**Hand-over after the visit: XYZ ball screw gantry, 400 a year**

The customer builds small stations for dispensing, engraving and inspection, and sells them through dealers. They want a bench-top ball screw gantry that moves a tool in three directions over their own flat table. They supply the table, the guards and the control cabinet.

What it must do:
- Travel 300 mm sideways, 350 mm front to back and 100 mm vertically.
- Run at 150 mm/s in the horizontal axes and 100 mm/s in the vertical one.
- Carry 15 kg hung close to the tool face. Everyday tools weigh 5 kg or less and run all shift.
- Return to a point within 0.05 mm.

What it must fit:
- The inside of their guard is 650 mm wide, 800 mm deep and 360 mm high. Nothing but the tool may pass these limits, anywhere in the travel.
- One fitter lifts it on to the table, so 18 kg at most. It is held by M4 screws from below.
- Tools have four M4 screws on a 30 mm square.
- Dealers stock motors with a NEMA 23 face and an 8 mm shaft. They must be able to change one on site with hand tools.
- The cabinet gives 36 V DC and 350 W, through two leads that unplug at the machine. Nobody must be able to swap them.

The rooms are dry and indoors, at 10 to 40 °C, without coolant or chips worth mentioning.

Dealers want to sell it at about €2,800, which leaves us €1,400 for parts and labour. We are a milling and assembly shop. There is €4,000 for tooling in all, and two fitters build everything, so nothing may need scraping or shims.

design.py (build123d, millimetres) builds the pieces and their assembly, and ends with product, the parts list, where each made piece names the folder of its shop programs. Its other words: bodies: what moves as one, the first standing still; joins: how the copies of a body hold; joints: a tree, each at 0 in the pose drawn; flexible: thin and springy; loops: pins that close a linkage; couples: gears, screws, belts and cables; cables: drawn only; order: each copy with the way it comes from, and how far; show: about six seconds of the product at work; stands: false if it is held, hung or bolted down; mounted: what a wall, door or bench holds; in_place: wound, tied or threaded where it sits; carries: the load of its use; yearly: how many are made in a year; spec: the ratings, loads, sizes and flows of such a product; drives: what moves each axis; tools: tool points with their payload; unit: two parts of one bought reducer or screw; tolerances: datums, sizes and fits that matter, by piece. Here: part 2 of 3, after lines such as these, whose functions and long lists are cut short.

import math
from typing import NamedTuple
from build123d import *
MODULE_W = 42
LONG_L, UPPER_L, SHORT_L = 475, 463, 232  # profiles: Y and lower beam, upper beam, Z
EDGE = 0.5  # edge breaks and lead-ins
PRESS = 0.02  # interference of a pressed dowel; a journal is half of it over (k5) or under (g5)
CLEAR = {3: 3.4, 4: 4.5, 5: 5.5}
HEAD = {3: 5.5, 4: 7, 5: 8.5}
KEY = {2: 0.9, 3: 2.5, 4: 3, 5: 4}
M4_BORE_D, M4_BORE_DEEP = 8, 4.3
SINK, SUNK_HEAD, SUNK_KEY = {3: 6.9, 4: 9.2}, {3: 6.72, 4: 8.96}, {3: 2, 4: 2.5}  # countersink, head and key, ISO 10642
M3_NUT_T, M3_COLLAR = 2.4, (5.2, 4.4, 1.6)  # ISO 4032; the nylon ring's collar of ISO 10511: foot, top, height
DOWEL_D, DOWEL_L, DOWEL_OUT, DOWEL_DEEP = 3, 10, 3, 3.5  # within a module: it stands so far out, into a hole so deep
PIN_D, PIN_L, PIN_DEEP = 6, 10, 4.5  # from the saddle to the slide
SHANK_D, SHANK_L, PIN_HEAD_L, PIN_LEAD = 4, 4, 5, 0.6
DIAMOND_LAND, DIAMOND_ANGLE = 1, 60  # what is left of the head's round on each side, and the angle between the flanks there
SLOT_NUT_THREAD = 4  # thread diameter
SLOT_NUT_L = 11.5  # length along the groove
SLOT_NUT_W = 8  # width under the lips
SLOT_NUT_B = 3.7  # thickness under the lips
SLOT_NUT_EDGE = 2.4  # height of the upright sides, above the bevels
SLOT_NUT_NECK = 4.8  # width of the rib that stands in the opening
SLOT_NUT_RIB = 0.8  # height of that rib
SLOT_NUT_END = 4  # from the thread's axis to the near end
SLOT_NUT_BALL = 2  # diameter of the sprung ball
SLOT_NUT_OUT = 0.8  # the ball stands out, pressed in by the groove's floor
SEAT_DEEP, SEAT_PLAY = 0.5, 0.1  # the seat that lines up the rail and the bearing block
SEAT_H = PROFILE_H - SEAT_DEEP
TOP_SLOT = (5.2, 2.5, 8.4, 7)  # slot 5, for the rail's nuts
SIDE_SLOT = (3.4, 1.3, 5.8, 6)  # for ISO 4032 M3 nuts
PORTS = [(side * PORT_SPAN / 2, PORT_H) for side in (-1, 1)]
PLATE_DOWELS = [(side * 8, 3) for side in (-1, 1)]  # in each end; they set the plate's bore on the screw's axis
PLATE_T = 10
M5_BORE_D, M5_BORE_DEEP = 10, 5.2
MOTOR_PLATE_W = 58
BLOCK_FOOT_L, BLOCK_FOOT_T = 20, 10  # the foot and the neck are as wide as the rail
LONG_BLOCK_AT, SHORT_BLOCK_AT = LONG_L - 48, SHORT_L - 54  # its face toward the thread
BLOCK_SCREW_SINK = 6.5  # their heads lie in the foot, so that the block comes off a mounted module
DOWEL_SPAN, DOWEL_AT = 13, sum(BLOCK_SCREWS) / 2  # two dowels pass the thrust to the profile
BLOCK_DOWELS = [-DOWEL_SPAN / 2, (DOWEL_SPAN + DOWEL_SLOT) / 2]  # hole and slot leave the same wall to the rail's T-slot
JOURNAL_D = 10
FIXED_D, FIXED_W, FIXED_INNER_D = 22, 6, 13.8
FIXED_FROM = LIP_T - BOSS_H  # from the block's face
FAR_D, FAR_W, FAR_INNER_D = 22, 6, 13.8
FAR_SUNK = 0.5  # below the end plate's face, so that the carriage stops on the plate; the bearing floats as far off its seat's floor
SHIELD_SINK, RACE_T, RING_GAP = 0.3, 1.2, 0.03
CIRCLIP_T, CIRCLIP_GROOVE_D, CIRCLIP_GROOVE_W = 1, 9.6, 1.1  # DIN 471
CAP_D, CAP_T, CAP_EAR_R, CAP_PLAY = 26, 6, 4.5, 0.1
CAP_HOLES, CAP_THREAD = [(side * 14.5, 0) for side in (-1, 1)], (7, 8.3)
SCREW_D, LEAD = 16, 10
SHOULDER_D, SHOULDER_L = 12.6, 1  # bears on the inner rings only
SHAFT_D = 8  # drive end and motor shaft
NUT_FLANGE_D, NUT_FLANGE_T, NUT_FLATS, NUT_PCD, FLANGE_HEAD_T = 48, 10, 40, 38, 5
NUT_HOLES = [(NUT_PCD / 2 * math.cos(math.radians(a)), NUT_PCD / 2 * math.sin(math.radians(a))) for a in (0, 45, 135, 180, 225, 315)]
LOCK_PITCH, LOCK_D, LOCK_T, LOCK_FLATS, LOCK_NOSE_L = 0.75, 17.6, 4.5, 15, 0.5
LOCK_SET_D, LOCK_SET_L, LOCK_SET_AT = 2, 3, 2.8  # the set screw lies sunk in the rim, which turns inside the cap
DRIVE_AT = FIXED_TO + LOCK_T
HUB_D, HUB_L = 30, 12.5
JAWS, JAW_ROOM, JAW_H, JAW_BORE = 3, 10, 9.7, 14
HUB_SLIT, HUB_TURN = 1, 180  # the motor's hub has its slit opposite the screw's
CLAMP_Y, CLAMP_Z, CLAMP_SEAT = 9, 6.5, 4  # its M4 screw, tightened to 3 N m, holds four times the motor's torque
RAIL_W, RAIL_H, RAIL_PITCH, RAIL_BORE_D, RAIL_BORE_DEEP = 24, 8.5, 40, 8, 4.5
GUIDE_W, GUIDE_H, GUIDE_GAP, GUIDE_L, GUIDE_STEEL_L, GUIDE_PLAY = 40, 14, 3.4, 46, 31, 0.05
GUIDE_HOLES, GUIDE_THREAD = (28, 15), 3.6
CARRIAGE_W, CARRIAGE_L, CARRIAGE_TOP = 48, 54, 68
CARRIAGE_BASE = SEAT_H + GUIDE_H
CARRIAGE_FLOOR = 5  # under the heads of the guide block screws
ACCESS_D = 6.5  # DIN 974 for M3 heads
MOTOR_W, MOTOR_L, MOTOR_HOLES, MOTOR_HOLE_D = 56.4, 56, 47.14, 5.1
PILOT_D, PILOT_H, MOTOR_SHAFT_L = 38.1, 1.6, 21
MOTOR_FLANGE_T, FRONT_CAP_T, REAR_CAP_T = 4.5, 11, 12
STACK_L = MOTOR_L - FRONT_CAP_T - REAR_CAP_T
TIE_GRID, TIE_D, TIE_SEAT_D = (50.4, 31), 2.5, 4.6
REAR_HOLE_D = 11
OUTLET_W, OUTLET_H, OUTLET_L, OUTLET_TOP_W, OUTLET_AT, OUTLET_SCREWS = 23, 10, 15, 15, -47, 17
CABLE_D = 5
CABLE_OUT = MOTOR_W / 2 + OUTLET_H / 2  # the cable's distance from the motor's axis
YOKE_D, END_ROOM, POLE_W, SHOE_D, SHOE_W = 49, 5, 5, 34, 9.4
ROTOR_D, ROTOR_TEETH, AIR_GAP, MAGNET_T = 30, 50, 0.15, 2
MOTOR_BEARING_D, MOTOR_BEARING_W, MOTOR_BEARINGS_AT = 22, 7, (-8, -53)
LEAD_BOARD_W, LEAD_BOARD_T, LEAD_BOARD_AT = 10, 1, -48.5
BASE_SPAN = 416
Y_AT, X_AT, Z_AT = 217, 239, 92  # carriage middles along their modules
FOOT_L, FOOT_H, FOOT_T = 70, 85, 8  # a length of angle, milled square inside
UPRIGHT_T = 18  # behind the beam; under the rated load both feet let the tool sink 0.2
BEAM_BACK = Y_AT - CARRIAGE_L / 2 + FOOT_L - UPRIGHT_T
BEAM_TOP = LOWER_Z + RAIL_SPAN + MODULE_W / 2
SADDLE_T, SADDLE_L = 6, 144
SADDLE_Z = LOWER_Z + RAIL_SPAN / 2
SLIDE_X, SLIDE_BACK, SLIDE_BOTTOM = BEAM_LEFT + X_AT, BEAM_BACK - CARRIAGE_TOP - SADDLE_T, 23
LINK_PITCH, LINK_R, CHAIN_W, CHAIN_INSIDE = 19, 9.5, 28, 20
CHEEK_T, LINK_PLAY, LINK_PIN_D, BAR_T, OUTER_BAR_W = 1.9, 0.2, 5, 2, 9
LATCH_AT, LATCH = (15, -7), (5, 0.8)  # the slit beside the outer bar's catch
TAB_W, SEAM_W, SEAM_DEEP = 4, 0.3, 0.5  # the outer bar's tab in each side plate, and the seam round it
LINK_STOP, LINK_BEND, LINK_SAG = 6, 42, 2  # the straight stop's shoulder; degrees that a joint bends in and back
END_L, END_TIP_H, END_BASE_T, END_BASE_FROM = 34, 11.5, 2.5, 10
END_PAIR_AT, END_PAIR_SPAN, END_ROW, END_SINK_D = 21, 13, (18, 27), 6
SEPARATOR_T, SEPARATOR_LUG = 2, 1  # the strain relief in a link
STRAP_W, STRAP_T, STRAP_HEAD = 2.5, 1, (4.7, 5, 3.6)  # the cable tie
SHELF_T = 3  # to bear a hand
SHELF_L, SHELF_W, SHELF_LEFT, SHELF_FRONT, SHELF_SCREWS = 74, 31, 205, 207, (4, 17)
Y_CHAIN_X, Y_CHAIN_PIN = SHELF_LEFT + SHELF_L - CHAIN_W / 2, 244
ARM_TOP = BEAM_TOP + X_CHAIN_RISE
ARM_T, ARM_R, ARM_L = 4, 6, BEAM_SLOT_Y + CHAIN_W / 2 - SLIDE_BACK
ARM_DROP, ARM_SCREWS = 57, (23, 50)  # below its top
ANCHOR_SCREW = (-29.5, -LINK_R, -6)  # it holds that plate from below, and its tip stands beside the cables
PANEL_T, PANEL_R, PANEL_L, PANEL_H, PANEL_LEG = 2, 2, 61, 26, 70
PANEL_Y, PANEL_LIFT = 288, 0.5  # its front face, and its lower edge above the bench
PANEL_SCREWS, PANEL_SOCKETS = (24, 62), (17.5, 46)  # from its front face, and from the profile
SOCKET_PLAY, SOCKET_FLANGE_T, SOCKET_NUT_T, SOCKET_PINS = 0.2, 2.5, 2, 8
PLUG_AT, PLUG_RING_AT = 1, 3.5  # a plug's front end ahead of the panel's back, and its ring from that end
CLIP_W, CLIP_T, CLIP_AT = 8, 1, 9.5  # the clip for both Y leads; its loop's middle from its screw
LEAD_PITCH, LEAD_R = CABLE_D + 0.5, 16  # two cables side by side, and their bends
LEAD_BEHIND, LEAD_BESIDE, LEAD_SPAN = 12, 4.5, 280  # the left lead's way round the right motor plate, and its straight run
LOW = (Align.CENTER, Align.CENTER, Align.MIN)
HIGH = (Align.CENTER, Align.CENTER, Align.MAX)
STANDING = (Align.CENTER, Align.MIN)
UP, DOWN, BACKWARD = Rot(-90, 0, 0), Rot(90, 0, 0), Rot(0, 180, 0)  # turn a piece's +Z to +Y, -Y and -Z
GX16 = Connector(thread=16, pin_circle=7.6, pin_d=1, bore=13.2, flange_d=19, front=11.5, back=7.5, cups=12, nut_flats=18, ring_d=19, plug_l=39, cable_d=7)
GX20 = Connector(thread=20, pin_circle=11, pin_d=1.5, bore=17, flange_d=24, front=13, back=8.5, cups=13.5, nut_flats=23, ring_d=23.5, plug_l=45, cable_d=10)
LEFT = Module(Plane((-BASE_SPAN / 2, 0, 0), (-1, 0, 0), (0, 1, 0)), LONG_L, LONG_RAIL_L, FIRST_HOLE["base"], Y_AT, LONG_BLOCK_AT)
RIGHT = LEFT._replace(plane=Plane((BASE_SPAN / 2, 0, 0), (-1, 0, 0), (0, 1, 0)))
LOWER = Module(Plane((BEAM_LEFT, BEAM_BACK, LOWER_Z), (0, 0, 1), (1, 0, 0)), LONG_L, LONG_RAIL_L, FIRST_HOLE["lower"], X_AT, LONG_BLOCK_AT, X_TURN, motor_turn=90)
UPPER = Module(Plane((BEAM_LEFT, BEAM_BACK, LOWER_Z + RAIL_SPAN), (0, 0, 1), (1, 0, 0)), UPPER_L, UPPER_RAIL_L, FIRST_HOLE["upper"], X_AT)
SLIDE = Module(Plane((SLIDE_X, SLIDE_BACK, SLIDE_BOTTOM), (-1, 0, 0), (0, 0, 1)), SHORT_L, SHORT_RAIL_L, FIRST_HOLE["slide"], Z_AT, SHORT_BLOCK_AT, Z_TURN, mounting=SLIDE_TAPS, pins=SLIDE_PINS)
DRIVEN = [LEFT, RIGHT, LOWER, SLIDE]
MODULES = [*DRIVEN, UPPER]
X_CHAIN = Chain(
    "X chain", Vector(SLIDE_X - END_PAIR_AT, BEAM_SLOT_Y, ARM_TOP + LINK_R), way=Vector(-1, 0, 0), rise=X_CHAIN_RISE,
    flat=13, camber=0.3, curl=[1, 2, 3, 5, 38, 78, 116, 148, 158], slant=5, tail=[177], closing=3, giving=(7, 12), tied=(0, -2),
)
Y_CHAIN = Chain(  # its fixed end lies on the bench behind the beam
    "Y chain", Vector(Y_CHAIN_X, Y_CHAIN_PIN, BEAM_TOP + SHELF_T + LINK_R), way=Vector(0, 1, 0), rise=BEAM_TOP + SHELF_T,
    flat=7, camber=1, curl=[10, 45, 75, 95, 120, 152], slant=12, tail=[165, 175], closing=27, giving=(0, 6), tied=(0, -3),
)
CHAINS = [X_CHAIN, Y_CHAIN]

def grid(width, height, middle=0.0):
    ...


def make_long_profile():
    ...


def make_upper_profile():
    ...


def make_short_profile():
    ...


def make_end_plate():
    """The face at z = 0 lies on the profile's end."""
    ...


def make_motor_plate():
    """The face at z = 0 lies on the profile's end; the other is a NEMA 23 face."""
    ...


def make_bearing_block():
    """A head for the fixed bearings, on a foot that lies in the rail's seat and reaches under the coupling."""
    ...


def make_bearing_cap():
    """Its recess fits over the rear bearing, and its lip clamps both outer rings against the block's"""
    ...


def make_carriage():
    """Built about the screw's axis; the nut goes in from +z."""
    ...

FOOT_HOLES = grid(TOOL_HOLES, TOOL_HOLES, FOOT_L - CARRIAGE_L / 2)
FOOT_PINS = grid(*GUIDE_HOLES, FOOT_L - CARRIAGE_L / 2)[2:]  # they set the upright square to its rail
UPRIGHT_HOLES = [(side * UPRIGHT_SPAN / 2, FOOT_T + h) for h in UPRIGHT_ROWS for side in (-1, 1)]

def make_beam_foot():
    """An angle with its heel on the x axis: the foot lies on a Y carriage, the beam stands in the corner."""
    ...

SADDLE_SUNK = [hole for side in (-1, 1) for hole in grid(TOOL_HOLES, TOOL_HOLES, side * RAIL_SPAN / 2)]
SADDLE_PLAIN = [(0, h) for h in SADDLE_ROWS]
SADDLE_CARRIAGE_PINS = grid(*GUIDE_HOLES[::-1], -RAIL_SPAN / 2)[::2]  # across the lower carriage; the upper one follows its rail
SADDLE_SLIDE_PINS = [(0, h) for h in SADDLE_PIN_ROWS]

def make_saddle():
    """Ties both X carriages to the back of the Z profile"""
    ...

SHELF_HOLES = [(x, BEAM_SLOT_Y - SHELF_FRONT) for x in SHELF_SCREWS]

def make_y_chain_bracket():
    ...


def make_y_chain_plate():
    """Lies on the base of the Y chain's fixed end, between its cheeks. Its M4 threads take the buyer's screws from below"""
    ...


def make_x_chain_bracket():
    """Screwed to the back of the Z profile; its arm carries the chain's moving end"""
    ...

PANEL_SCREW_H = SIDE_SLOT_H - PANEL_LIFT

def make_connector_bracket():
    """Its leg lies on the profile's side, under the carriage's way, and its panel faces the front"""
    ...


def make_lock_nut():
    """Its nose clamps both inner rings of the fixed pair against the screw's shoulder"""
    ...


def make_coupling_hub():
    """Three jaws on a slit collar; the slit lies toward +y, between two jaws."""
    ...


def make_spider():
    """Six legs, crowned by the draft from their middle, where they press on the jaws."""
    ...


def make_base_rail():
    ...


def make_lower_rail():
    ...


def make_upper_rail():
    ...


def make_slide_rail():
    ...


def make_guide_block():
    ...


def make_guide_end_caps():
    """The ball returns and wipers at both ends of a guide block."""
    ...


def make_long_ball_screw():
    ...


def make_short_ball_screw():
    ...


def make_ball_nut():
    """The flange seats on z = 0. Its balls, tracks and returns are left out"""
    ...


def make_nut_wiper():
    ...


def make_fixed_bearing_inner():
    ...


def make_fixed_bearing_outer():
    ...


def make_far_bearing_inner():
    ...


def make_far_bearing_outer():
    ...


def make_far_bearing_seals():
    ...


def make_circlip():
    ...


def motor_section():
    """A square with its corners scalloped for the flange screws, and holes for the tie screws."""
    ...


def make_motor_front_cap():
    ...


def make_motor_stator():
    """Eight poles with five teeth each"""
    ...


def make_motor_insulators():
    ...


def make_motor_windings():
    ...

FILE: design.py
def make_motor_rear_cap():
    section = motor_section()
    with BuildPart() as cap:
        with BuildSketch(Plane.XY.offset(-MOTOR_L)):
            add(section)
        extrude(amount=REAR_CAP_T)
        chamfer(cap.faces().sort_by(Axis.Z)[0].outer_wire().edges(), EDGE)
        with Locations((0, 0, REAR_CAP_T - MOTOR_L)):
            Hole(YOKE_D / 2, END_ROOM)
            CounterBoreHole(REAR_HOLE_D / 2, MOTOR_BEARING_D / 2, REAR_CAP_T - MOTOR_L - MOTOR_BEARINGS_AT[1] + 1)
            with Locations((0, -MOTOR_W / 2)):  # window for the lead board
                Box(LEAD_BOARD_W, MOTOR_W - SHOE_D, END_ROOM, align=HIGH, mode=Mode.SUBTRACT)
    return cap.part


def make_motor_outlet():
    """The block that turns the cable forward along the stack."""
    with BuildPart() as outlet:
        with BuildSketch(Plane.XY.offset(OUTLET_AT)) as section:
            with Locations((0, -MOTOR_W / 2)):
                Rectangle(OUTLET_W, OUTLET_H, align=(Align.CENTER, Align.MAX))
            chamfer(section.vertices().group_by(Axis.Y)[0], (OUTLET_W - OUTLET_TOP_W) / 2)
        extrude(amount=OUTLET_L / 2, both=True)
        with Locations((0, -CABLE_OUT, LEAD_BOARD_AT)):
            Cylinder(CABLE_D / 2 + 0.1, OUTLET_L, align=LOW, mode=Mode.SUBTRACT)
        with Locations((0, -MOTOR_W / 2, LEAD_BOARD_AT)):
            Box(LEAD_BOARD_W, OUTLET_H - 2, LEAD_BOARD_T, align=(Align.CENTER, Align.MAX, Align.MIN), mode=Mode.SUBTRACT)
        with Locations(*[Pos(side * OUTLET_SCREWS / 2, -CABLE_OUT, OUTLET_AT) * DOWN for side in (-1, 1)]):
            CounterBoreHole(TIE_D / 2, TIE_D, EDGE)
    return outlet.part


def make_motor_lead_board():
    """Joins the two phases to the cable's four cores"""
    with BuildPart() as board:
        with Locations((0, -SHOE_D / 2 - 1, LEAD_BOARD_AT)):
            Box(LEAD_BOARD_W, MOTOR_W / 2 + OUTLET_H - SHOE_D / 2 - 3, LEAD_BOARD_T, align=(Align.CENTER, Align.MAX, Align.MIN))
    return board.part


def make_motor_case_screws():
    """Four tie screws from the front into the rear cap."""
    with BuildPart() as screws:
        with Locations(*[(x, y, -TIE_D) for x, y in grid(*TIE_GRID)]):
            Cylinder(TIE_D / 2, MOTOR_L - TIE_D - EDGE, align=HIGH)
            Cylinder(TIE_D - 0.3, 2, align=LOW)
    return screws.part


def make_motor_outlet_screws():
    with BuildPart() as screws:
        with Locations(*[Pos(side * OUTLET_SCREWS / 2, EDGE - CABLE_OUT, OUTLET_AT) * DOWN for side in (-1, 1)]):
            Cylinder(TIE_D / 2, OUTLET_H / 2 - EDGE, align=HIGH)
            Cylinder(TIE_D - 0.3, 2, align=LOW)
    return screws.part


def make_motor_bearings():
    """Two 608"""
    with BuildPart() as bearings:
        with Locations(*[(0, 0, z) for z in MOTOR_BEARINGS_AT]):
            Cylinder(MOTOR_BEARING_D / 2, MOTOR_BEARING_W, align=LOW)
        Hole(SHAFT_D / 2 + 0.02)
    return bearings.part


def make_motor_wave_washer():
    """Preloads both bearings; drawn flat at its working height"""
    with BuildPart() as washer:
        with Locations((0, 0, MOTOR_BEARINGS_AT[1])):
            Cylinder(MOTOR_BEARING_D / 2 - 0.2, 1, align=HIGH)
            Hole(MOTOR_BEARING_D / 2 - 2.1)
    return washer.part


def make_motor_rotor():
    """A D shaft with two toothed halves, half a tooth apart, and the magnet between them"""
    middle, rear = -FRONT_CAP_T - STACK_L / 2, MOTOR_BEARINGS_AT[1]
    with BuildPart() as rotor:
        with Locations((0, 0, rear)):
            Cylinder(SHAFT_D / 2, MOTOR_SHAFT_L - rear, align=LOW)
        chamfer(rotor.edges().filter_by(GeomType.CIRCLE), EDGE)
        with Locations((0, SHAFT_D / 2 - 0.5, MOTOR_SHAFT_L)):
            Box(SHAFT_D, 1, 15, align=(Align.CENTER, Align.MIN, Align.MAX), mode=Mode.SUBTRACT)
        with Locations((0, 0, middle)):
            Cylinder(ROTOR_D / 2 - 2, MAGNET_T)
        with Locations((0, 0, rear + MOTOR_BEARING_W + GUIDE_PLAY)):  # spacers up to the bearings
            Cylinder(SHOULDER_D / 2, MOTOR_BEARINGS_AT[0] - rear - MOTOR_BEARING_W - 2 * GUIDE_PLAY, align=LOW)
        for way in (-1, 1):
            with BuildSketch(Plane.XY.offset(middle + way * MAGNET_T / 2)):
                Circle(ROTOR_D / 2)
                with PolarLocations(ROTOR_D / 2, ROTOR_TEETH, start_angle=(2 + way) * 90 / ROTOR_TEETH):
                    Rectangle(1.6, 1, mode=Mode.SUBTRACT)
            extrude(amount=way * (STACK_L - MAGNET_T) / 2)
    return rotor.part


# ---------------------------------------------------------------- the drag chain: pins along z, x toward the moving end, y toward the inside of the bend

HORN = LINK_R * math.tan(math.radians(LINK_BEND / 2)) + LINK_PLAY / 2  # where neighbours meet at the tightest bend
# A side plate's three layers: (from, thick)
INNER_CHEEK = (CHAIN_INSIDE / 2, CHEEK_T)
WEB = (CHAIN_INSIDE / 2 - LINK_PLAY, CHEEK_T + 2 * LINK_PLAY)
OUTER_CHEEK = (CHAIN_W / 2 - CHEEK_T, CHEEK_T)


def chain_cheek(outline, layer, nose=(), sockets=()):
    """One layer of a side plate. nose and sockets are (x of the joint, the way to the plate): a round end with
    the straight stop's shoulder, and the room for a neighbour's."""
    slope = math.tan(math.radians(LINK_BEND))
    with BuildPart() as cheek:
        with BuildSketch(Plane.XY.offset(layer[0])):
            Polygon(*outline, align=None)
            for x, way in nose:
                with Locations((x, 0)):
                    Circle(LINK_R)
                    Rectangle(LINK_STOP - 2 * LINK_PLAY, LINK_R - LINK_PLAY, align=(Align.MAX if way > 0 else Align.MIN, Align.MAX))
            for x, way in sockets:
                room = [(-1, -LINK_R), (LINK_STOP, -LINK_R), (LINK_STOP, LINK_R - (LINK_STOP - HORN) * slope), (HORN, LINK_R), (-1, LINK_R)]
                with Locations((x, 0)):
                    Circle(LINK_R + LINK_PLAY, mode=Mode.SUBTRACT)
                    Polygon(*[(way * u, v) for u, v in room], align=None, mode=Mode.SUBTRACT)
        extrude(amount=layer[1])
    return cheek.part


def chain_pin():
    with Locations((0, 0, INNER_CHEEK[0])):
        Cylinder(LINK_PIN_D / 2, (CHAIN_W - CHAIN_INSIDE) / 2 - 2 * LINK_PLAY, align=LOW)


def chain_link(closed):
    """Pins at its rear, eyes at its front; the snap-in outer bar is drawn as one with it"""
    outline, rear, front = [(0, -LINK_R), (LINK_PITCH, -LINK_R), (LINK_PITCH, LINK_R), (0, LINK_R)], (0, 1), (LINK_PITCH, -1)
    cheeks = [chain_cheek(outline, INNER_CHEEK, [rear], [front]), chain_cheek(outline, WEB, [], [rear, front]), chain_cheek(outline, OUTER_CHEEK, [front], [rear])]
    with BuildPart() as link:
        add(cheeks)
        with Locations((LINK_PITCH, 0)):
            Hole((LINK_PIN_D + LINK_PLAY) / 2)
        with Locations((*LATCH_AT, CHAIN_W / 2)):
            Box(*LATCH, CHEEK_T / 2, align=HIGH, mode=Mode.SUBTRACT)
        chain_pin()
        with BuildSketch():  # a wide bar inside the bend, a narrow one outside
            with Locations((LINK_PITCH / 2, LINK_R)):
                Trapezoid(LINK_PITCH - 2 * HORN * (1 - BAR_T / LINK_R), BAR_T, 90 - LINK_BEND / 2, align=(Align.CENTER, Align.MAX))
            if closed:
                with Locations((LINK_PITCH / 2, -LINK_R)):
                    Rectangle(OUTER_BAR_W, BAR_T, align=STANDING)
        extrude(amount=WEB[0])
        with BuildSketch(Plane.XZ.offset(LINK_R)):  # the seam round the outer bar's end, or the notch that it leaves
            with Locations((LINK_PITCH / 2, WEB[0] - SEAM_W)):
                Rectangle(TAB_W + 2 * SEAM_W, CHAIN_W / 2, align=STANDING)
                if closed:
                    Rectangle(OUTER_BAR_W, SEAM_W, align=STANDING)
                    Rectangle(TAB_W, CHAIN_W / 2, align=STANDING, mode=Mode.SUBTRACT)
        extrude(amount=-(SEAM_DEEP if closed else BAR_T), mode=Mode.SUBTRACT)
        mirror(about=Plane.XY)
    return link.part


def make_chain_link():
    return chain_link(True)


def make_open_chain_link():
    """The last link of the Y chain, with its outer bar snapped out where the Z cable comes in."""
    return chain_link(False)


def chain_end(way):
    """way -1: the fixed end, with eyes and its base outside the bend; way 1: the moving end, with pins and its base inside."""
    outline, joint = [(way * x, way * y) for x, y in ((0, -LINK_R), (END_L, LINK_R - END_TIP_H), (END_L, LINK_R), (0, LINK_R))], [(0, way)]
    own, other = (INNER_CHEEK, OUTER_CHEEK)[::way]
    cheeks = [chain_cheek(outline, own, joint), chain_cheek(outline, WEB, [], joint), chain_cheek(outline, other, [], joint)]
    with BuildPart() as end:
        add(cheeks)
        if way > 0:
            chain_pin()
        else:
            Hole((LINK_PIN_D + LINK_PLAY) / 2)
        with Locations((way * (END_BASE_FROM + END_L) / 2, way * (LINK_R - END_BASE_T / 2))):
            Box(END_L - END_BASE_FROM, END_BASE_T, WEB[0], align=LOW)
        mirror(about=Plane.XY)
        with Locations(*[Pos(way * x, way * LINK_R, z) * UP for x, z in [(END_PAIR_AT, -END_PAIR_SPAN / 2), (END_PAIR_AT, END_PAIR_SPAN / 2), *[(x, 0) for x in END_ROW]]]):
            Hole(CLEAR[3] / 2, END_BASE_T)
        if way > 0:
            with Locations(*[Pos(x, LINK_R - END_BASE_T) * DOWN for x in END_ROW]):
                CounterSinkHole(CLEAR[3] / 2, END_SINK_D / 2, END_BASE_T, 90)
    return end.part


def make_chain_fixed_end():
    return chain_end(-1)


def make_drilled_chain_end():
    """The Y chain's fixed end, with its row of holes drilled out for the buyer's M4 screws, and one sunk from below for the plate's"""
    with BuildPart() as end:
        add(chain_end(-1))
        with Locations(*[Pos(-x, -LINK_R) * UP for x in END_ROW]):
            Hole(CLEAR[4] / 2, END_BASE_T)
        with Locations(Pos(*ANCHOR_SCREW) * DOWN):
            CounterSinkHole(CLEAR[3] / 2, SINK[3] / 2, END_BASE_T, 90)
    return end.part


def make_chain_moving_end():
    return chain_end(1)


def make_chain_separator():
    """The chain's strain relief: it stands between a link's bars, astride the outer one, with two windows for a cable tie"""
    inside = 2 * (LINK_R - BAR_T)
    with BuildPart() as separator:
        with BuildSketch():
            with Locations((0, inside / 2)):
                Rectangle(OUTER_BAR_W + 2 * SEPARATOR_LUG, inside + SEPARATOR_LUG, align=(Align.CENTER, Align.MAX))
            with Locations((0, -inside / 2)):
                Rectangle(OUTER_BAR_W, BAR_T, align=(Align.CENTER, Align.MAX), mode=Mode.SUBTRACT)
            with GridLocations(0, CABLE_D + STRAP_T + LINK_PLAY, 1, 2):
                Rectangle(STRAP_W + LINK_PLAY, STRAP_T + LINK_PLAY, mode=Mode.SUBTRACT)
        extrude(amount=SEPARATOR_T / 2, both=True)
    return separator.part


def cable_tie(cables):
    """Through a separator's windows, and drawn tight on the cable at one side of it or at both"""
    reach = SEPARATOR_T / 2 + CABLE_D
    with BuildPart() as tie:
        with BuildSketch(Plane.ZY) as loop:
            with Locations((reach + STRAP_T, 0)):
                Rectangle(cables * CABLE_D + SEPARATOR_T + 2 * STRAP_T, CABLE_D + 2 * STRAP_T, align=(Align.MAX, Align.CENTER))
            fillet(loop.vertices().group_by(Axis.X)[-1], CABLE_D / 2 + STRAP_T - 0.1)
            fillet(loop.vertices().group_by(Axis.X)[0], (CABLE_D / 2 - 0.1 if cables > 1 else 0.1) + STRAP_T)
            offset(amount=-STRAP_T, mode=Mode.SUBTRACT)
        extrude(amount=STRAP_W / 2, both=True)
        with Locations((0, 0, reach)):
            Box(*STRAP_HEAD, align=LOW)
    return tie.part


def make_cable_tie():
    return cable_tie(2)


def make_single_cable_tie():
    return cable_tie(1)


def make_lead_clip():
    """A P-clip for two cables side by side, which run along x; its two legs are drawn as one"""
    with BuildPart() as clip:
        with BuildSketch(Plane.YZ):
            with Locations((-CLIP_W / 2, 0)):
                Rectangle(CLIP_AT + CLIP_W / 2, 2 * CLIP_T, align=(Align.MIN, Align.MIN))
            with Locations((CLIP_AT, CABLE_D / 2 + CLIP_T)):
                SlotCenterToCenter(LEAD_PITCH, CABLE_D + 2 * CLIP_T)
                SlotCenterToCenter(LEAD_PITCH, CABLE_D, mode=Mode.SUBTRACT)
        extrude(amount=CLIP_W / 2, both=True)
        Hole(CLEAR[3] / 2)
    return clip.part


# ---------------------------------------------------------------- connectors
# A socket has the panel's back on z = 0, and its plug comes from +z. A plug has its front end on z = 0. Their keys lie at +y.


def make_socket_shell(gx):
    with BuildPart() as shell:
        with Locations((0, 0, -gx.back)):
            Cylinder(gx.thread / 2, gx.back + gx.front, align=LOW)
        chamfer(shell.edges().group_by(Axis.Z)[-1], 0.4)
        Cylinder(gx.flange_d / 2, SOCKET_FLANGE_T, align=HIGH)
        Hole(gx.bore / 2)
        with Locations((0, 0, -gx.back)):  # the rim is rolled over the insert
            Cylinder(gx.bore / 2, EDGE, align=LOW)
            Cylinder(gx.bore / 2 - EDGE, EDGE, align=LOW, mode=Mode.SUBTRACT)
        with Locations((0, gx.bore / 2)):  # the slot for the plug's key
            Box(2.2, 1.2, gx.front, align=LOW, mode=Mode.SUBTRACT)
    return shell.part


def make_socket_insert(gx):
    with BuildPart() as insert:
        with Locations((0, 0, EDGE - gx.back)):
            Cylinder(gx.bore / 2, gx.back - EDGE + PLUG_AT, align=LOW)
        with Locations(*gx.pins):
            Hole(gx.pin_d / 2 + RING_GAP)
    return insert.part


def make_socket_pins(gx):
    with BuildPart() as pins:
        with Locations(*[pin * Pos(0, 0, -gx.cups) for pin in gx.pins]):
            Cylinder(gx.pin_d / 2, gx.cups + gx.front - 2, align=LOW)
            Cylinder(0.32 * gx.pin_d, gx.cups - gx.back - 0.5, align=LOW, mode=Mode.SUBTRACT)  # hollow for the solder
        chamfer(pins.edges().group_by(Axis.Z)[-1], 0.2 * gx.pin_d)
    return pins.part


def make_socket_nut(gx):
    with BuildPart() as nut:
        with BuildSketch():
            RegularPolygon(gx.nut_flats / 2, 6, major_radius=False)
            Circle(gx.thread / 2 + 0.04, mode=Mode.SUBTRACT)
        extrude(amount=SOCKET_NUT_T)
    return nut.part


def make_plug_body(gx):
    back, body, clamp_at = gx.stop + 3.7, (gx.thread + 1) / 2, gx.plug_l - 3.5
    with BuildPart() as plug:
        Cylinder(gx.sleeve_d / 2, back, align=LOW)
        with Locations((0, 0, gx.stop + 0.2)):  # keeps the ring on
            Cylinder(gx.sleeve_d / 2 + 0.7, 1.3, align=LOW)
        with Locations((0, gx.sleeve_d / 2 - 0.2)):  # the key
            Box(1.8, 0.9, gx.stop, align=LOW)
        with BuildSketch(Plane.XZ):
            Polygon((0, back), (body, back), (body, gx.plug_l - 11), (gx.cable_d / 2 + 2, gx.plug_l - 8), (gx.cable_d / 2 + 2, gx.plug_l), (0, gx.plug_l), align=None)
        revolve(axis=Axis.Z)
        with Locations((0, 0, clamp_at)):  # the cable clamp: two ears, drawn together by two screws
            Box(2 * body, 5, 5)
            Box(2 * body + 1, 1.2, 8, mode=Mode.SUBTRACT)
        with Locations(*[Pos(side * (body - 1.6), -2.5, clamp_at) * DOWN for side in (-1, 1)]):
            Cylinder(1.5, 1.2, align=LOW)
        with Locations(*[(side * (body - 1.6), -3.7, clamp_at) for side in (-1, 1)]):
            Box(3, 1.2, 0.6, mode=Mode.SUBTRACT)
        Hole(gx.cable_d / 2)
        Cylinder(gx.sleeve_d / 2 - 0.7, back, align=LOW, mode=Mode.SUBTRACT)
    return plug.part


def make_plug_ring(gx):
    with BuildPart() as ring:
        with BuildSketch(Plane.XY.offset(PLUG_RING_AT)):
            Circle(gx.ring_d / 2)
            with PolarLocations(gx.ring_d / 2, 30):  # the grip
                Rectangle(0.7, 0.8, mode=Mode.SUBTRACT)
        extrude(amount=gx.stop + 3.6 - PLUG_RING_AT)
        Cylinder(gx.thread / 2 + 0.04, gx.stop + 1.6, align=LOW, mode=Mode.SUBTRACT)
        Hole(gx.sleeve_d / 2 + 0.1)
    return ring.part


def make_plug_insert(gx):
    with BuildPart() as insert:
        with Locations((0, 0, 0.4)):
            Cylinder(gx.sleeve_d / 2 - 0.7 - RING_GAP, gx.stop + 2, align=LOW)
        with Locations(*gx.pins):
            Hole(gx.pin_d / 2 + 0.35 + RING_GAP)
    return insert.part


def make_plug_contacts(gx):
    with BuildPart() as contacts:
        with Locations(*[pin * Pos(0, 0, 0.6) for pin in gx.pins]):
            Cylinder(gx.pin_d / 2 + 0.35, gx.stop + 2, align=LOW)
            Cylinder(gx.pin_d / 2 + RING_GAP, gx.stop, align=LOW, mode=Mode.SUBTRACT)
    return contacts.part


# ---------------------------------------------------------------- fasteners


def hexagon_socket(top, key, depth):
    with BuildSketch(Plane.XY.offset(top)) as socket:
        RegularPolygon(key / 2, 6, major_radius=False)
    extrude(socket.sketch, amount=-depth, mode=Mode.SUBTRACT)


def make_cap_screw(size, length):
    with BuildPart() as screw:
        Cylinder(HEAD[size] / 2, size, align=LOW)
        Cylinder(size / 2, length, align=HIGH)
        rims = screw.edges().filter_by(GeomType.CIRCLE).sort_by(Axis.Z)
        chamfer([rims[0], rims[-1]], size / 10)
        hexagon_socket(size, KEY[size], 0.55 * size)
    return screw.part


def make_sunk_screw(size, length):
    with BuildPart() as screw:
        Cone(size / 2, SUNK_HEAD[size] / 2, (SUNK_HEAD[size] - size) / 2, align=HIGH)
        Cylinder(size / 2, length, align=HIGH)
        chamfer(screw.edges().group_by(Axis.Z)[0], size / 10)
        hexagon_socket(0, SUNK_KEY[size], 0.45 * size)
    return screw.part


def make_set_screw():
    with BuildPart() as screw:
        Cylinder(LOCK_SET_D / 2, LOCK_SET_L, align=HIGH)
        chamfer(screw.edges().group_by(Axis.Z)[0], 0.24)
        hexagon_socket(0, KEY[2], 1.2)
    return screw.part


def make_slot_nut_nut():
    low = SLOT_NUT_W / 2 - (SLOT_NUT_B - SLOT_NUT_EDGE)  # half the width of the underside, between 45 degree bevels
    with BuildPart() as nut:
        with BuildSketch(Plane.YZ.offset(-SLOT_NUT_END)):
            with BuildLine():
                Polyline((-SLOT_NUT_W / 2, 0), (-SLOT_NUT_W / 2, -SLOT_NUT_EDGE), (-low, -SLOT_NUT_B), (low, -SLOT_NUT_B), (SLOT_NUT_W / 2, -SLOT_NUT_EDGE), (SLOT_NUT_W / 2, 0),
                         (SLOT_NUT_NECK / 2, 0), (SLOT_NUT_NECK / 2, SLOT_NUT_RIB), (-SLOT_NUT_NECK / 2, SLOT_NUT_RIB), (-SLOT_NUT_NECK / 2, 0), close=True)
            make_face()
        extrude(amount=SLOT_NUT_L)
        with Locations((SLOT_NUT_L - SLOT_NUT_END - SLOT_NUT_BALL / 2 - 0.6, 0, SLOT_NUT_BALL / 2 - SLOT_NUT_B - SLOT_NUT_OUT)):
            Sphere(SLOT_NUT_BALL / 2)  # the sprung ball, which presses on the groove's floor
        Cylinder(SLOT_NUT_THREAD / 2, 4 * SLOT_NUT_B, mode=Mode.SUBTRACT)
    return nut.part


def make_m3_nut(locking=False):
    with BuildPart() as nut:
        with BuildSketch():
            RegularPolygon(HEAD[3] / 2, 6, major_radius=False)
        extrude(amount=M3_NUT_T)
        if locking:
            foot, top, height = M3_COLLAR
            with Locations((0, 0, M3_NUT_T)):
                Cone(foot / 2, top / 2, height, align=LOW)
        Hole(3 / 2)
    return nut.part


def make_dowel(diameter, length):
    with BuildPart() as pin:
        Cylinder(diameter / 2, length, align=LOW)
        chamfer(pin.edges().filter_by(GeomType.CIRCLE), diameter / 10)
    return pin.part


def make_locating_pin(diamond=False):
    """Its shoulder seats on z = 0, and its g6 head points to -z. A diamond head is relieved along x and bears only along y"""
    head = (ACCESS_D - PRESS / 2) / 2
    with BuildPart() as pin:
        Cylinder(head, PIN_HEAD_L, align=HIGH)
        chamfer(pin.edges().group_by(Axis.Z)[0], PIN_LEAD)
        if diamond:
            slope = math.tan(math.radians(DIAMOND_ANGLE / 2))
            across = DIAMOND_LAND / 2 + slope * math.sqrt(head**2 - (DIAMOND_LAND / 2) ** 2)
            with BuildSketch():
                Polygon((across, 0), (0, across / slope), (-across, 0), (0, -across / slope), align=None)
            extrude(amount=-PIN_HEAD_L, mode=Mode.INTERSECT)
        Cylinder(SHANK_D / 2, SHANK_L, align=LOW)
        chamfer(pin.edges().group_by(Axis.Z)[-1], SHANK_D / 10)
    return pin.part


# ---------------------------------------------------------------- places


def diamond_place(pair):
    """The second pin of a pair, with its relief toward the first."""
    (x0, y0), (x1, y1) = pair
    return Pos(x1, y1) * Rot(0, 0, math.degrees(math.atan2(y1 - y0, x1 - x0)))


END_PLATES = [*[m.at() for m in MODULES], UPPER.at(z=UPPER_L) * BACKWARD]
MOTOR_PLATES = [m.at(z=m.length) for m in DRIVEN]
RAIL_HOLES = [m.at(0, SEAT_H, z) * UP for m in MODULES for z in m.holes]
PROFILE_ENDS = [end for m in MODULES for end in (m.at() * BACKWARD, m.at(z=m.length))]
FIXED_BEARINGS = [m.on_axis(m.block_at + FIXED_FROM + n * FIXED_W) for m in DRIVEN for n in range(2)]
FAR_BEARINGS = [m.on_axis(-FAR_SUNK - FAR_W) for m in DRIVEN]
FEET = [Pos(side * BASE_SPAN / 2, BEAM_BACK + UPRIGHT_T, CARRIAGE_TOP) * Rot(0, 0, 180) for side in (-1, 1)]
SADDLE = Pos(SLIDE_X, SLIDE_BACK + SADDLE_T, SADDLE_Z) * DOWN
SHELF = Pos(SHELF_LEFT, SHELF_FRONT, BEAM_TOP)
ARM = Pos(SLIDE_X, SLIDE_BACK, ARM_TOP)
ANCHOR = Pos(Y_CHAIN_X, Y_CHAIN.places[0].position.Y - sum(END_ROW) / 2, END_BASE_T)
PANEL = Pos((BASE_SPAN + MODULE_W) / 2, PANEL_Y, PANEL_LIFT)
SOCKETS = [PANEL * Pos(x, PANEL_T, PANEL_H / 2) * DOWN for x in PANEL_SOCKETS]
PLUGS = [socket * Pos(0, 0, PLUG_AT) for socket in SOCKETS]
SEPARATORS = [chain.places[1:-1][n] * Pos(LINK_PITCH / 2, 0) for chain in CHAINS for n in chain.tied]
# Where screws enter a profile, with z pointing out of it
BEAM_BOLTS = [foot * Pos(x, UPRIGHT_T, z) * DOWN for foot in FEET for x, z in UPRIGHT_HOLES]
SLIDE_BOLTS = [SADDLE * Pos(x, y, SADDLE_T) * BACKWARD for x, y in SADDLE_PLAIN]
ARM_BOLTS = [ARM * Pos(0, 0, -h) * UP for h in ARM_SCREWS]
SHELF_SLOTS = [SHELF * Pos(*hole) for hole in SHELF_HOLES]
ANCHOR_SLOTS = [X_CHAIN.places[0] * Pos(-x, -LINK_R) * UP for x in END_ROW]
PANEL_SLOTS = [PANEL * Plane.YZ.location * Pos(y, PANEL_SCREW_H) for y in PANEL_SCREWS]
X_CHAIN_BOLTS, Y_CHAIN_BOLTS = ([chain.places[-1] * Pos(END_PAIR_AT, LINK_R, side * END_PAIR_SPAN / 2) * DOWN for side in (-1, 1)] for chain in CHAINS)
LEAD_CLIP = PANEL_SLOTS[1] * Pos(0, 0, PANEL_T)

if __name__ == "__main__":
    long_profile, end_plate, motor_plate, block, carriage = make_long_profile(), make_end_plate(), make_motor_plate(), make_bearing_block(), make_carriage()
    bearing_cap, foot, lock_nut, hub, spider = make_bearing_cap(), make_beam_foot(), make_lock_nut(), make_coupling_hub(), make_spider()
    base_rail, guide, guide_caps = make_base_rail(), make_guide_block(), make_guide_end_caps()
    long_screw, nut, wiper, circlip = make_long_ball_screw(), make_ball_nut(), make_nut_wiper(), make_circlip()
    fixed_inner, fixed_outer = make_fixed_bearing_inner(), make_fixed_bearing_outer()
    far_inner, far_outer, far_seals = make_far_bearing_inner(), make_far_bearing_outer(), make_far_bearing_seals()
    front_cap, stator, insulators, windings, rear_cap = make_motor_front_cap(), make_motor_stator(), make_motor_insulators(), make_motor_windings(), make_motor_rear_cap()
    outlet, lead_board, case_screws, motor_bearings = make_motor_outlet(), make_motor_lead_board(), make_motor_case_screws(), make_motor_bearings()
    outlet_screws, wave_washer, rotor = make_motor_outlet_screws(), make_motor_wave_washer(), make_motor_rotor()
    link, fixed_end, moving_end = make_chain_link(), make_chain_fixed_end(), make_chain_moving_end()
    separator, tie, single_tie = make_chain_separator(), make_cable_tie(), make_single_cable_tie()
    m3x6, m3x8, m3x10, m3x12 = (make_cap_screw(3, length) for length in (6, 8, 10, 12))
    m4x10, m4x12, m4x16, m4x25 = (make_cap_screw(4, length) for length in (10, 12, 16, 25))
    m5x16, sunk_m3x12, sunk_m4x12, set_screw = make_cap_screw(5, 16), make_sunk_screw(3, 12), make_sunk_screw(4, 12), make_set_screw()

    dowel, pin = make_dowel(DOWEL_D, DOWEL_L), make_dowel(PIN_D, PIN_L)
    round_pin, diamond_pin = make_locating_pin(), make_locating_pin(diamond=True)
    slot_nut, plain_nut, chain_nut = make_slot_nut_nut(), make_m3_nut(), make_m3_nut(locking=True)
    assembly = Compound(children=[
        *[m.at() * long_profile for m in (LEFT, RIGHT, LOWER)],  # Long profile
        SLIDE.at() * make_short_profile(),  # Short profile-1
        UPPER.at() * make_upper_profile(),  # Upper profile-1
        *[place * end_plate for place in END_PLATES],  # End plate
        *[place * motor_plate for place in MOTOR_PLATES],  # Motor plate
        *[m.at(0, SEAT_H, m.block_at) * block for m in DRIVEN],  # Bearing block
        *[m.cap * bearing_cap for m in DRIVEN],  # Bearing cap
        *[m.on_axis(m.carriage_at) * carriage for m in MODULES],  # Carriage
        *[place * foot for place in FEET],  # Beam foot
        SADDLE * make_saddle(),  # Saddle-1
        SHELF * make_y_chain_bracket(),  # Y chain bracket-1
        ANCHOR * make_y_chain_plate(),  # Y chain plate-1
        Y_CHAIN.places[0] * Pos(*ANCHOR_SCREW) * DOWN * Pos(0, 0, (SUNK_HEAD[3] - SINK[3]) / 2) * make_sunk_screw(3, 8),  # Y plate screw-1
        ARM * make_x_chain_bracket(),  # X chain bracket-1
        PANEL * make_connector_bracket(),  # Connector bracket-1
        *[m.lock_nut * lock_nut for m in DRIVEN],  # Lock nut
        *[place * hub for m in DRIVEN for place in m.hubs],  # Coupling hub
        *[m.hubs[0] * Pos(0, 0, HUB_L + JAW_ROOM / 2) * spider for m in DRIVEN],  # Spider
        *[m.at(0, SEAT_H) * base_rail for m in (LEFT, RIGHT)],  # Base rail
        LOWER.at(0, SEAT_H) * make_lower_rail(),  # Lower rail-1
        SLIDE.at(0, SEAT_H) * make_slide_rail(),  # Slide rail-1
        UPPER.at(0, SEAT_H) * make_upper_rail(),  # Upper rail-1
        *[m.at(0, SEAT_H, m.carriage_at) * guide for m in MODULES],  # Guide block
        *[m.at(0, SEAT_H, m.carriage_at) * guide_caps for m in MODULES],  # Guide end caps
        *[m.turning(0) * long_screw for m in (LEFT, RIGHT, LOWER)],  # Long ball screw
        SLIDE.turning(0) * make_short_ball_screw(),  # Short ball screw-1
        *[m.nut * nut for m in DRIVEN],  # Ball nut
        *[m.nut * Pos(0, 0, NUT_FLANGE_T) * wiper for m in DRIVEN],  # Nut wiper
        *[place * fixed_inner for place in FIXED_BEARINGS],  # Fixed bearing inner
        *[place * fixed_outer for place in FIXED_BEARINGS],  # Fixed bearing outer
        *[place * far_inner for place in FAR_BEARINGS],  # Far bearing inner
        *[place * far_outer for place in FAR_BEARINGS],  # Far bearing outer
        *[place * far_seals for place in FAR_BEARINGS],  # Far bearing seals
        *[place * Pos(0, 0, -CIRCLIP_T) * circlip for place in FAR_BEARINGS],  # Circlip
        *[m.motor * front_cap for m in DRIVEN],  # Motor front cap
        *[m.motor * stator for m in DRIVEN],  # Motor stator
        *[m.motor * insulators for m in DRIVEN],  # Motor insulators
        *[m.motor * windings for m in DRIVEN],  # Motor windings
        *[m.motor * rear_cap for m in DRIVEN],  # Motor rear cap
        *[m.motor * outlet for m in DRIVEN],  # Motor outlet
        *[m.motor * lead_board for m in DRIVEN],  # Motor lead board
        *[m.motor * case_screws for m in DRIVEN],  # Motor case screws
        *[m.motor * outlet_screws for m in DRIVEN],  # Motor outlet screws
        *[m.motor * motor_bearings for m in DRIVEN],  # Motor bearings
        *[m.motor * wave_washer for m in DRIVEN],  # Motor wave washer
        *[m.turning(m.length + PLATE_T) * Rot(0, 0, HUB_TURN) * BACKWARD * rotor for m in DRIVEN],  # Motor rotor
        X_CHAIN.places[0] * fixed_end,  # Chain fixed end-1
        Y_CHAIN.places[0] * make_drilled_chain_end(),  # Drilled chain end-1
        *[place * link for place in X_CHAIN.places[1:-1] + Y_CHAIN.places[1:-2]],  # Chain link
        Y_CHAIN.places[-2] * make_open_chain_link(),  # Open chain link-1
        *[chain.places[-1] * moving_end for chain in CHAINS],  # Chain moving end
        *[place * separator for place in SEPARATORS],  # Chain separator
        *[place * single_tie for place in SEPARATORS[:2]],  # Single cable tie
        *[place * tie for place in SEPARATORS[2:]],  # Cable tie
        LEAD_CLIP * make_lead_clip(),  # Lead clip-1
        SOCKETS[0] * make_socket_shell(GX16),  # Socket shell-1
        SOCKETS[0] * make_socket_insert(GX16),  # Socket insert-1
        SOCKETS[0] * make_socket_pins(GX16),  # Socket pins-1
        SOCKETS[0] * Pos(0, 0, PANEL_T) * make_socket_nut(GX16),  # Socket nut-1
        PLUGS[0] * make_plug_body(GX16),  # Plug body-1
        PLUGS[0] * make_plug_ring(GX16),  # Plug ring-1
        PLUGS[0] * make_plug_insert(GX16),  # Plug insert-1
        PLUGS[0] * make_plug_contacts(GX16),  # Plug contacts-1
        SOCKETS[1] * make_socket_shell(GX20),  # Large socket shell-1
        SOCKETS[1] * make_socket_insert(GX20),  # Large socket insert-1
        SOCKETS[1] * make_socket_pins(GX20),  # Large socket pins-1
        SOCKETS[1] * Pos(0, 0, PANEL_T) * make_socket_nut(GX20),  # Large socket nut-1
        PLUGS[1] * make_plug_body(GX20),  # Large plug body-1
        PLUGS[1] * make_plug_ring(GX20),  # Large plug ring-1
        PLUGS[1] * make_plug_insert(GX20),  # Large plug insert-1
        PLUGS[1] * make_plug_contacts(GX20),  # Large plug contacts-1
        *[place * Pos(0, 0, RAIL_H - RAIL_BORE_DEEP) * m4x10 for place in RAIL_HOLES],  # Rail screw
        *[place * Pos(0, 0, SEAT_DEEP - TOP_SLOT[1]) * Rot(0, 0, 90) * slot_nut for place in RAIL_HOLES],  # Rail nut
        *[place * Pos(x, y, M5_BORE_DEEP - PLATE_T) * BACKWARD * m5x16 for place in END_PLATES for x, y in PORTS],  # End plate screw
        *[place * Pos(x, y, PLATE_T - M5_BORE_DEEP) * m5x16 for place in MOTOR_PLATES for x, y in PORTS],  # Motor plate screw
        *[m.motor * Pos(x, y, -MOTOR_FLANGE_T) * BACKWARD * m4x12 for m in DRIVEN for x, y in grid(MOTOR_HOLES, MOTOR_HOLES)],  # Motor screw
        *[m.at(0, SEAT_H + BLOCK_FOOT_T - BLOCK_SCREW_SINK, z) * UP * m4x16 for m in DRIVEN for z in m.block_screws],  # Block screw
        *[m.at(x, SEAT_H - DOWEL_OUT, m.block_at + DOWEL_AT) * UP * dowel for m in DRIVEN for x in BLOCK_DOWELS],  # Dowel
        *[place * Pos(x, y, DOWEL_OUT - DOWEL_L) * dowel for place in PROFILE_ENDS for x, y in PLATE_DOWELS],  # Plate dowel
        *[place * Pos(*FOOT_PINS[0]) * round_pin for place in FEET],  # Foot pin
        *[place * diamond_place(FOOT_PINS) * diamond_pin for place in FEET],  # Foot diamond pin
        SADDLE * Pos(*SADDLE_CARRIAGE_PINS[0]) * round_pin,  # Saddle pin-1
        SADDLE * diamond_place(SADDLE_CARRIAGE_PINS) * diamond_pin,  # Saddle diamond pin-1
        *[SADDLE * Pos(x, y) * pin for x, y in SADDLE_SLIDE_PINS],  # Slide pin
        *[m.cap * Pos(x, y, CAP_T - (SINK[3] - SUNK_HEAD[3]) / 2) * sunk_m3x12 for m in DRIVEN for x, y in CAP_HOLES],  # Bearing cap screw
        *[m.at(x, CARRIAGE_BASE + CARRIAGE_FLOOR, z) * UP * m3x8 for m in MODULES for x, z in grid(*GUIDE_HOLES, m.carriage_at)],  # Guide screw
        *[m.nut * Pos(x, y, NUT_FLANGE_T) * m5x16 for m in DRIVEN for x, y in NUT_HOLES],  # Flange screw
        *[m.lock_nut * Pos(0, JOURNAL_D / 2 + LOCK_SET_L, LOCK_SET_AT) * UP * set_screw for m in DRIVEN],  # Set screw
        *[place * Pos(-CLAMP_SEAT, CLAMP_Y, CLAMP_Z) * Rot(0, -90, 0) * m4x12 for m in DRIVEN for place in m.hubs],  # Clamp screw
        *[place * Pos(x, y, FOOT_T - M4_BORE_DEEP) * m4x10 for place in FEET for x, y in FOOT_HOLES],  # Foot screw
        *[place * Pos(0, 0, UPRIGHT_T) * m4x25 for place in BEAM_BOLTS],  # Beam screw
        *[SADDLE * Pos(x, y, SADDLE_T - (SINK[4] - SUNK_HEAD[4]) / 2) * sunk_m4x12 for x, y in SADDLE_SUNK],  # Saddle screw
        *[place * Pos(0, 0, SADDLE_T) * m4x12 for place in SLIDE_BOLTS],  # Slide screw
        *[place * Pos(0, 0, ARM_T) * m4x10 for place in ARM_BOLTS],  # X bracket screw
        *[place * Pos(0, 0, SHELF_T) * m3x8 for place in SHELF_SLOTS],  # Y bracket screw
        *[place * Pos(0, 0, END_BASE_T) * m3x8 for place in ANCHOR_SLOTS],  # Anchor screw
        PANEL_SLOTS[0] * Pos(0, 0, PANEL_T) * m3x6,  # Connector bracket screw-1
        LEAD_CLIP * Pos(0, 0, 2 * CLIP_T) * m3x8,  # Clip screw-1
        *[place * Pos(0, 0, -SIDE_SLOT[1]) * BACKWARD * plain_nut for place in SHELF_SLOTS + ANCHOR_SLOTS + PANEL_SLOTS],  # Side slot nut
        *[place * Pos(0, 0, END_BASE_T) * m3x12 for place in X_CHAIN_BOLTS],  # X chain screw
        *[place * Pos(0, 0, END_BASE_T) * m3x10 for place in Y_CHAIN_BOLTS],  # Y chain screw
        *[place * Pos(0, 0, -sheet) * BACKWARD * chain_nut for bolts, sheet in ((X_CHAIN_BOLTS, ARM_T), (Y_CHAIN_BOLTS, SHELF_T)) for place in bolts],  # Chain nut
    ])


# ---------------------------------------------------------------- the product

MOTOR_PARTS = ["Motor front cap", "Motor stator", "Motor insulators", "Motor windings", "Motor rear cap", "Motor outlet", "Motor lead board", "Motor case screws", "Motor outlet screws", "Motor bearings", "Motor wave washer"]
SOCKET_PARTS = [[f"{name} {part}-1" for part in ("shell", "insert", "pins", "nut")] for name in ("Socket", "Large socket")]
PLUG_PARTS = [[f"{name} {part}-1" for part in ("body", "ring", "insert", "contacts")] for name in ("Plug", "Large plug")]
FOOT_PIN_PAIRS, SADDLE_PIN_PAIR = [[f"Foot pin-{k}", f"Foot diamond pin-{k}"] for k in (1, 2)], ["Saddle pin-1", "Saddle diamond pin-1"]
TIES = ["Single cable tie-1", "Single cable tie-2", "Cable tie-1", "Cable tie-2"]
PROFILES = ["Long profile-1", "Long profile-2", "Long profile-3", "Short profile-1", "Upper profile-1"]
RAILS = ["Base rail-1", "Base rail-2", "Lower rail-1", "Slide rail-1", "Upper rail-1"]
SCREWS = ["Long ball screw-1", "Long ball screw-2", "Long ball screw-3", "Short ball screw-1"]
SPINDLES = ["Y left screw", "Y right screw", "X screw", "Z screw"]
CHAIN_ENDS = {"X chain": ("beam", "saddle"), "Y chain": ("base", "beam")}
HOLDING_NM, EFFICIENCY = 1.2, 0.9
PEAK_N = round(HOLDING_NM * 2 * math.pi * EFFICIENCY / (LEAD / 1000))  # a stepper runs at half of this
PAYLOAD_KG = 15
SPEEDS = {"X": 150, "Y": 150, "Z": 100}


def run(piece, first, count):
    return [f"{piece}-{first + n + 1}" for n in range(count)]


def of(k, count, *pieces):
    """The copies in module k of pieces that each module has so many of."""
    return [copy for piece in pieces for copy in run(piece, k * count, count)]


def along_rail(k, piece):
    return run(piece, sum(len(m.holes) for m in MODULES[:k]), len(MODULES[k].holes))


def links(chain):
    count = len(chain.headings())
    return run("Chain link", 0, count) if chain is X_CHAIN else run("Chain link", len(X_CHAIN.headings()), count - 1) + ["Open chain link-1"]


def fitted_links(chain):
    """Each link, with the separator and the cable tie that it holds."""
    fitted = [[copy] for copy in links(chain)]
    for k, n in enumerate(chain.tied, 2 * CHAINS.index(chain)):
        fitted[n] += [f"Chain separator-{k + 1}", TIES[k]]
    return fitted


def link_bodies(chain):
    return [f"{chain.name} link {n + 1}" for n in range(len(chain.headings()))]


def standing(k):
    copies = [PROFILES[k], RAILS[k], *along_rail(k, "Rail screw"), *along_rail(k, "Rail nut"), *of(k, 4, "Plate dowel"), *of(k, 1, "End plate"), *of(k, 2, "End plate screw")]
    if MODULES[k] is UPPER:
        return copies + of(k + 1, 1, "End plate") + of(k + 1, 2, "End plate screw")
    copies += of(k, 1, "Motor plate", "Bearing block", "Bearing cap", "Far bearing outer", "Far bearing seals", *MOTOR_PARTS)
    return copies + of(k, 2, "Motor plate screw", "Block screw", "Dowel", "Bearing cap screw", "Fixed bearing outer") + of(k, 4, "Motor screw")


def sliding(k):
    copies = of(k, 1, "Carriage", "Guide block", "Guide end caps") + of(k, 4, "Guide screw")
    return copies if MODULES[k] is UPPER else copies + of(k, 1, "Ball nut", "Nut wiper") + of(k, 6, "Flange screw")


def turning(k):
    return [SCREWS[k], *of(k, 1, "Motor rotor", "Spider", "Lock nut", "Set screw", "Far bearing inner", "Circlip"), *of(k, 2, "Coupling hub", "Clamp screw", "Fixed bearing inner")]


def pointing(place, way=(0, 0, 1)):
    return (place * Pos(way)).position - place.position


def put(copies, way, travel=30):
    return {"put": copies, "from": way, "travel": travel}


def carriage_steps(k):
    """The guide block is pushed against the carriage's rib while its screws are tightened."""
    up = MODULES[k].plane.y_dir
    return [{"put": of(k, 1, "Guide block", "Guide end caps")}, put(of(k, 1, "Carriage"), up), put(of(k, 4, "Guide screw"), up, 50)]


def rail_steps(k, side_nuts=()):
    m = MODULES[k]
    up, along = m.plane.y_dir, m.plane.z_dir
    dowels = [put(of(2 * k + n, 2, "Plate dowel"), way) for n, way in enumerate((-along, along))]
    return [{"put": [PROFILES[k]]}, *dowels, put([*along_rail(k, "Rail nut"), *side_nuts], -along, m.length + 10), put([RAILS[k]], up), put(along_rail(k, "Rail screw"), up)]


def upper_beam_groups(k):
    """The beam's second rail, with the nuts for the chain's anchor and the Y chain bracket in its top side."""
    along = MODULES[k].plane.z_dir
    plates = [step for n, way in ((k, -along), (k + 1, along)) for step in (put(of(n, 1, "End plate"), way), put(of(n, 2, "End plate screw"), way))]
    return [
        {"group": "upper beam carriage", "steps": carriage_steps(k)},
        {"group": "upper beam", "steps": [*rail_steps(k, run("Side slot nut", 0, 4)), put(["@upper beam carriage"], -along, X_AT + GUIDE_L), *plates]},
    ]


def module_groups(k, name):
    """Bearing block and carriage are built aside. The carriage runs on to the rail with its screw, whose journal enters the block."""
    m = MODULES[k]
    up, along = m.plane.y_dir, m.plane.z_dir
    (first_hub, second_hub), (first_clamp, second_clamp) = of(k, 2, "Coupling hub"), of(k, 2, "Clamp screw")
    block = [{"put": of(k, 1, "Bearing block")}, put(of(k, 2, "Dowel"), -up)]
    carriage = carriage_steps(k) + [
        put([SCREWS[k], *of(k, 1, "Ball nut", "Nut wiper")], along, m.carriage_at + CARRIAGE_L),
        put(of(k, 1, "Far bearing inner", "Far bearing outer", "Far bearing seals"), -along),
        put(of(k, 1, "Circlip"), -along),
    ]
    module = rail_steps(k, of(2, 2, "Side slot nut") if m is RIGHT else ()) + [
        put([f"@{name} block"], up),
        put(of(k, 2, "Block screw"), up, 50),
        *[put(of(2 * k + n, 1, "Fixed bearing inner", "Fixed bearing outer"), along) for n in range(2)],
        put([f"@{name} carriage"], -along, m.length),  # a sleeve backs the pair while the journal enters it
        put(of(k, 1, "Lock nut"), along),
        put(of(k, 1, "Set screw"), pointing(m.lock_nut * UP)),
        put(of(k, 1, "Bearing cap"), along),
        put(of(k, 2, "Bearing cap screw"), along),
        put(of(k, 1, "End plate"), -along),
        put(of(k, 2, "End plate screw"), -along),
        put(of(k, 6, "Flange screw"), along, 20),  # the screw, now in both its bearings, centres the nut; in mid-stroke a driver has room
        put([first_hub], along),
        put([first_clamp], pointing(m.hubs[0], (-1, 0, 0)), 24),
        put(of(k, 1, "Spider"), along),
        put([second_hub], along),
        put([second_clamp], pointing(m.hubs[1], (-1, 0, 0)), 24),  # tightened once the motor is on: its socket stays ahead of the plate
        put(of(k, 1, "Motor plate"), along),
        put(of(k, 2, "Motor plate screw"), along),
        put(of(k, 1, *MOTOR_PARTS, "Motor rotor"), along, 40),
        put(of(k, 4, "Motor screw"), along, 70),
    ]
    return [{"group": f"{name} block", "steps": block}, {"group": f"{name} carriage", "steps": carriage}, {"group": name, "steps": module}]


def chain_pins(chain):
    """Each joint of a chain: its two bodies, its place and its bend as drawn."""
    bodies = [CHAIN_ENDS[chain.name][0], *link_bodies(chain), CHAIN_ENDS[chain.name][1]]
    return [(bodies[n : n + 2], place, bend) for n, (place, bend) in enumerate(zip(chain.places[1:], chain.bends()))]


def chain_joints(chain):
    """The links hang one on another from both ends, up to the joint that closes the loop."""
    joints = []
    for way, numbers in ((1, range(chain.closing)), (-1, range(len(chain.headings()), chain.closing, -1))):
        for n in numbers:
            bodies, place, bend = chain_pins(chain)[n]
            on, moves = bodies[::way]
            back = LINK_SAG if n else 0  # the first link lies on the beam or the bench
            joints.append({"name": f"{chain.name} pin {n + 1}", "type": "hinge", "on": on, "moves": moves, "at": place.position, "axis": chain.axis, "range": sorted(way * (end - bend) for end in (-back, LINK_BEND)), "limp": True})
    return joints


def chain_loop(chain):
    bodies, place, _ = chain_pins(chain)[chain.closing]
    return {"between": bodies, "at": place.position, "axis": chain.axis}


def through_chain(chain, side=0):
    """A cable's way from the moving end to the fixed end."""
    middles = [place * Pos(LINK_PITCH / 2, 0, side) for place in chain.places[1:-1]]
    return [[body, place.position, pointing(place, (-1, 0, 0))] for body, place in zip(link_bodies(chain), middles)][::-1]


def from_motor(k, body):
    outlet = DRIVEN[k].motor * Pos(0, -CABLE_OUT)
    return [[body, (outlet * Pos(0, 0, z)).position, pointing(outlet)] for z in (LEAD_BOARD_AT + LEAD_BOARD_T, OUTLET_AT + OUTLET_L / 2)]


def on_base(*points):
    return [["base", point, way] for point, way in points]


def from_base_motor(k):
    """Both Y leads turn right under their motors, round the right motor plate, and run forward beside that module, one on the other."""
    x, y, z = from_motor(k, "base")[1][1]
    lane, floor, above = (BASE_SPAN + MOTOR_PLATE_W) / 2 + LEAD_BESIDE, CABLE_D / 2, k * LEAD_PITCH
    if DRIVEN[k] is LEFT:
        behind = LONG_L + PLATE_T + LEAD_BEHIND
        points = [((x + 2 * LEAD_R, behind - LEAD_R / 2, floor), (1, -0.9, 0)), *[((side * LEAD_SPAN / 2, LONG_L, floor), RIGHTWARD) for side in (-1, 1)]]
        points += [((lane - 3 * LEAD_R, behind, floor), RIGHTWARD), ((lane - LEAD_R, behind, floor), RIGHTWARD)]
    else:
        behind = y - LEAD_R
        points = [(((x + lane) / 2, behind, (z + floor + above) / 2), (1, 0, -0.2))]
    points += [((lane, along, floor + above), FRONT) for along in (behind - LEAD_R, LONG_BLOCK_AT)]
    clip = [(LEAD_CLIP * Pos(way * CLIP_W / 2, CLIP_AT - LEAD_PITCH / 2 + above, CLIP_T + CABLE_D / 2)).position for way in (1, -1)]
    cups = (SOCKETS[0] * Pos(0, above - LEAD_PITCH / 2, -GX16.cups)).position
    return from_motor(k, "base") + on_base(*points, *[(point, FRONT) for point in (*clip, cups)])


def to_socket(side):
    """From the Y chain, over the plate in its fixed end, to the large socket's solder cups."""
    end, slant = Y_CHAIN.places[0], (0.33, -1, 0.12)
    cups = (SOCKETS[1] * Pos(math.copysign(LEAD_PITCH / 2, side), 0, -GX20.cups)).position
    return on_base(((end * Pos(-END_BASE_FROM, 0, side)).position, FRONT), ((end * Pos(-END_L, 1.5, side + 3)).position, slant), (cups, slant))


def cable(*ways):
    return {"d": CABLE_D, "finish": "black rubber", "through": [point for way in ways for point in way]}


def travel(x, y):
    move = {}
    for axis, chain, rolled, way in (("X", X_CHAIN, x, 1), ("Y", Y_CHAIN, y, -1)):
        move[axis] = way * (chain.reach() - chain.reach(rolled))
        free = [chain.closing, *[chain.flat - rolled + n for n in chain.giving]]
        move |= {f"{chain.name} pin {n + 1}": now - drawn if n < chain.closing else drawn - now for n, (now, drawn) in enumerate(zip(chain.bends(rolled), chain.bends())) if n not in free}
    return {"move": move, "seconds": 0.3, "steady": True}


def thread(male, d, pitch, start, end):
    return {"male": male, "d": d, "pitch": pitch, "from": start, "to": end}


def made(folder, material, finish):
    return {"folder": folder, "material": material, "finish": finish}


def bought(name, material, finish, grams, threads=()):
    return {"bought": name, "material": material, "finish": finish, "grams": grams, **({"threads": threads} if threads else {})}


def screw_threads(m):
    drive = m.block_at + DRIVE_AT
    return [thread(True, JOURNAL_D, LOCK_PITCH, (0, 0, drive - LOCK_T - 2 * LOCK_PITCH), (0, 0, drive))]
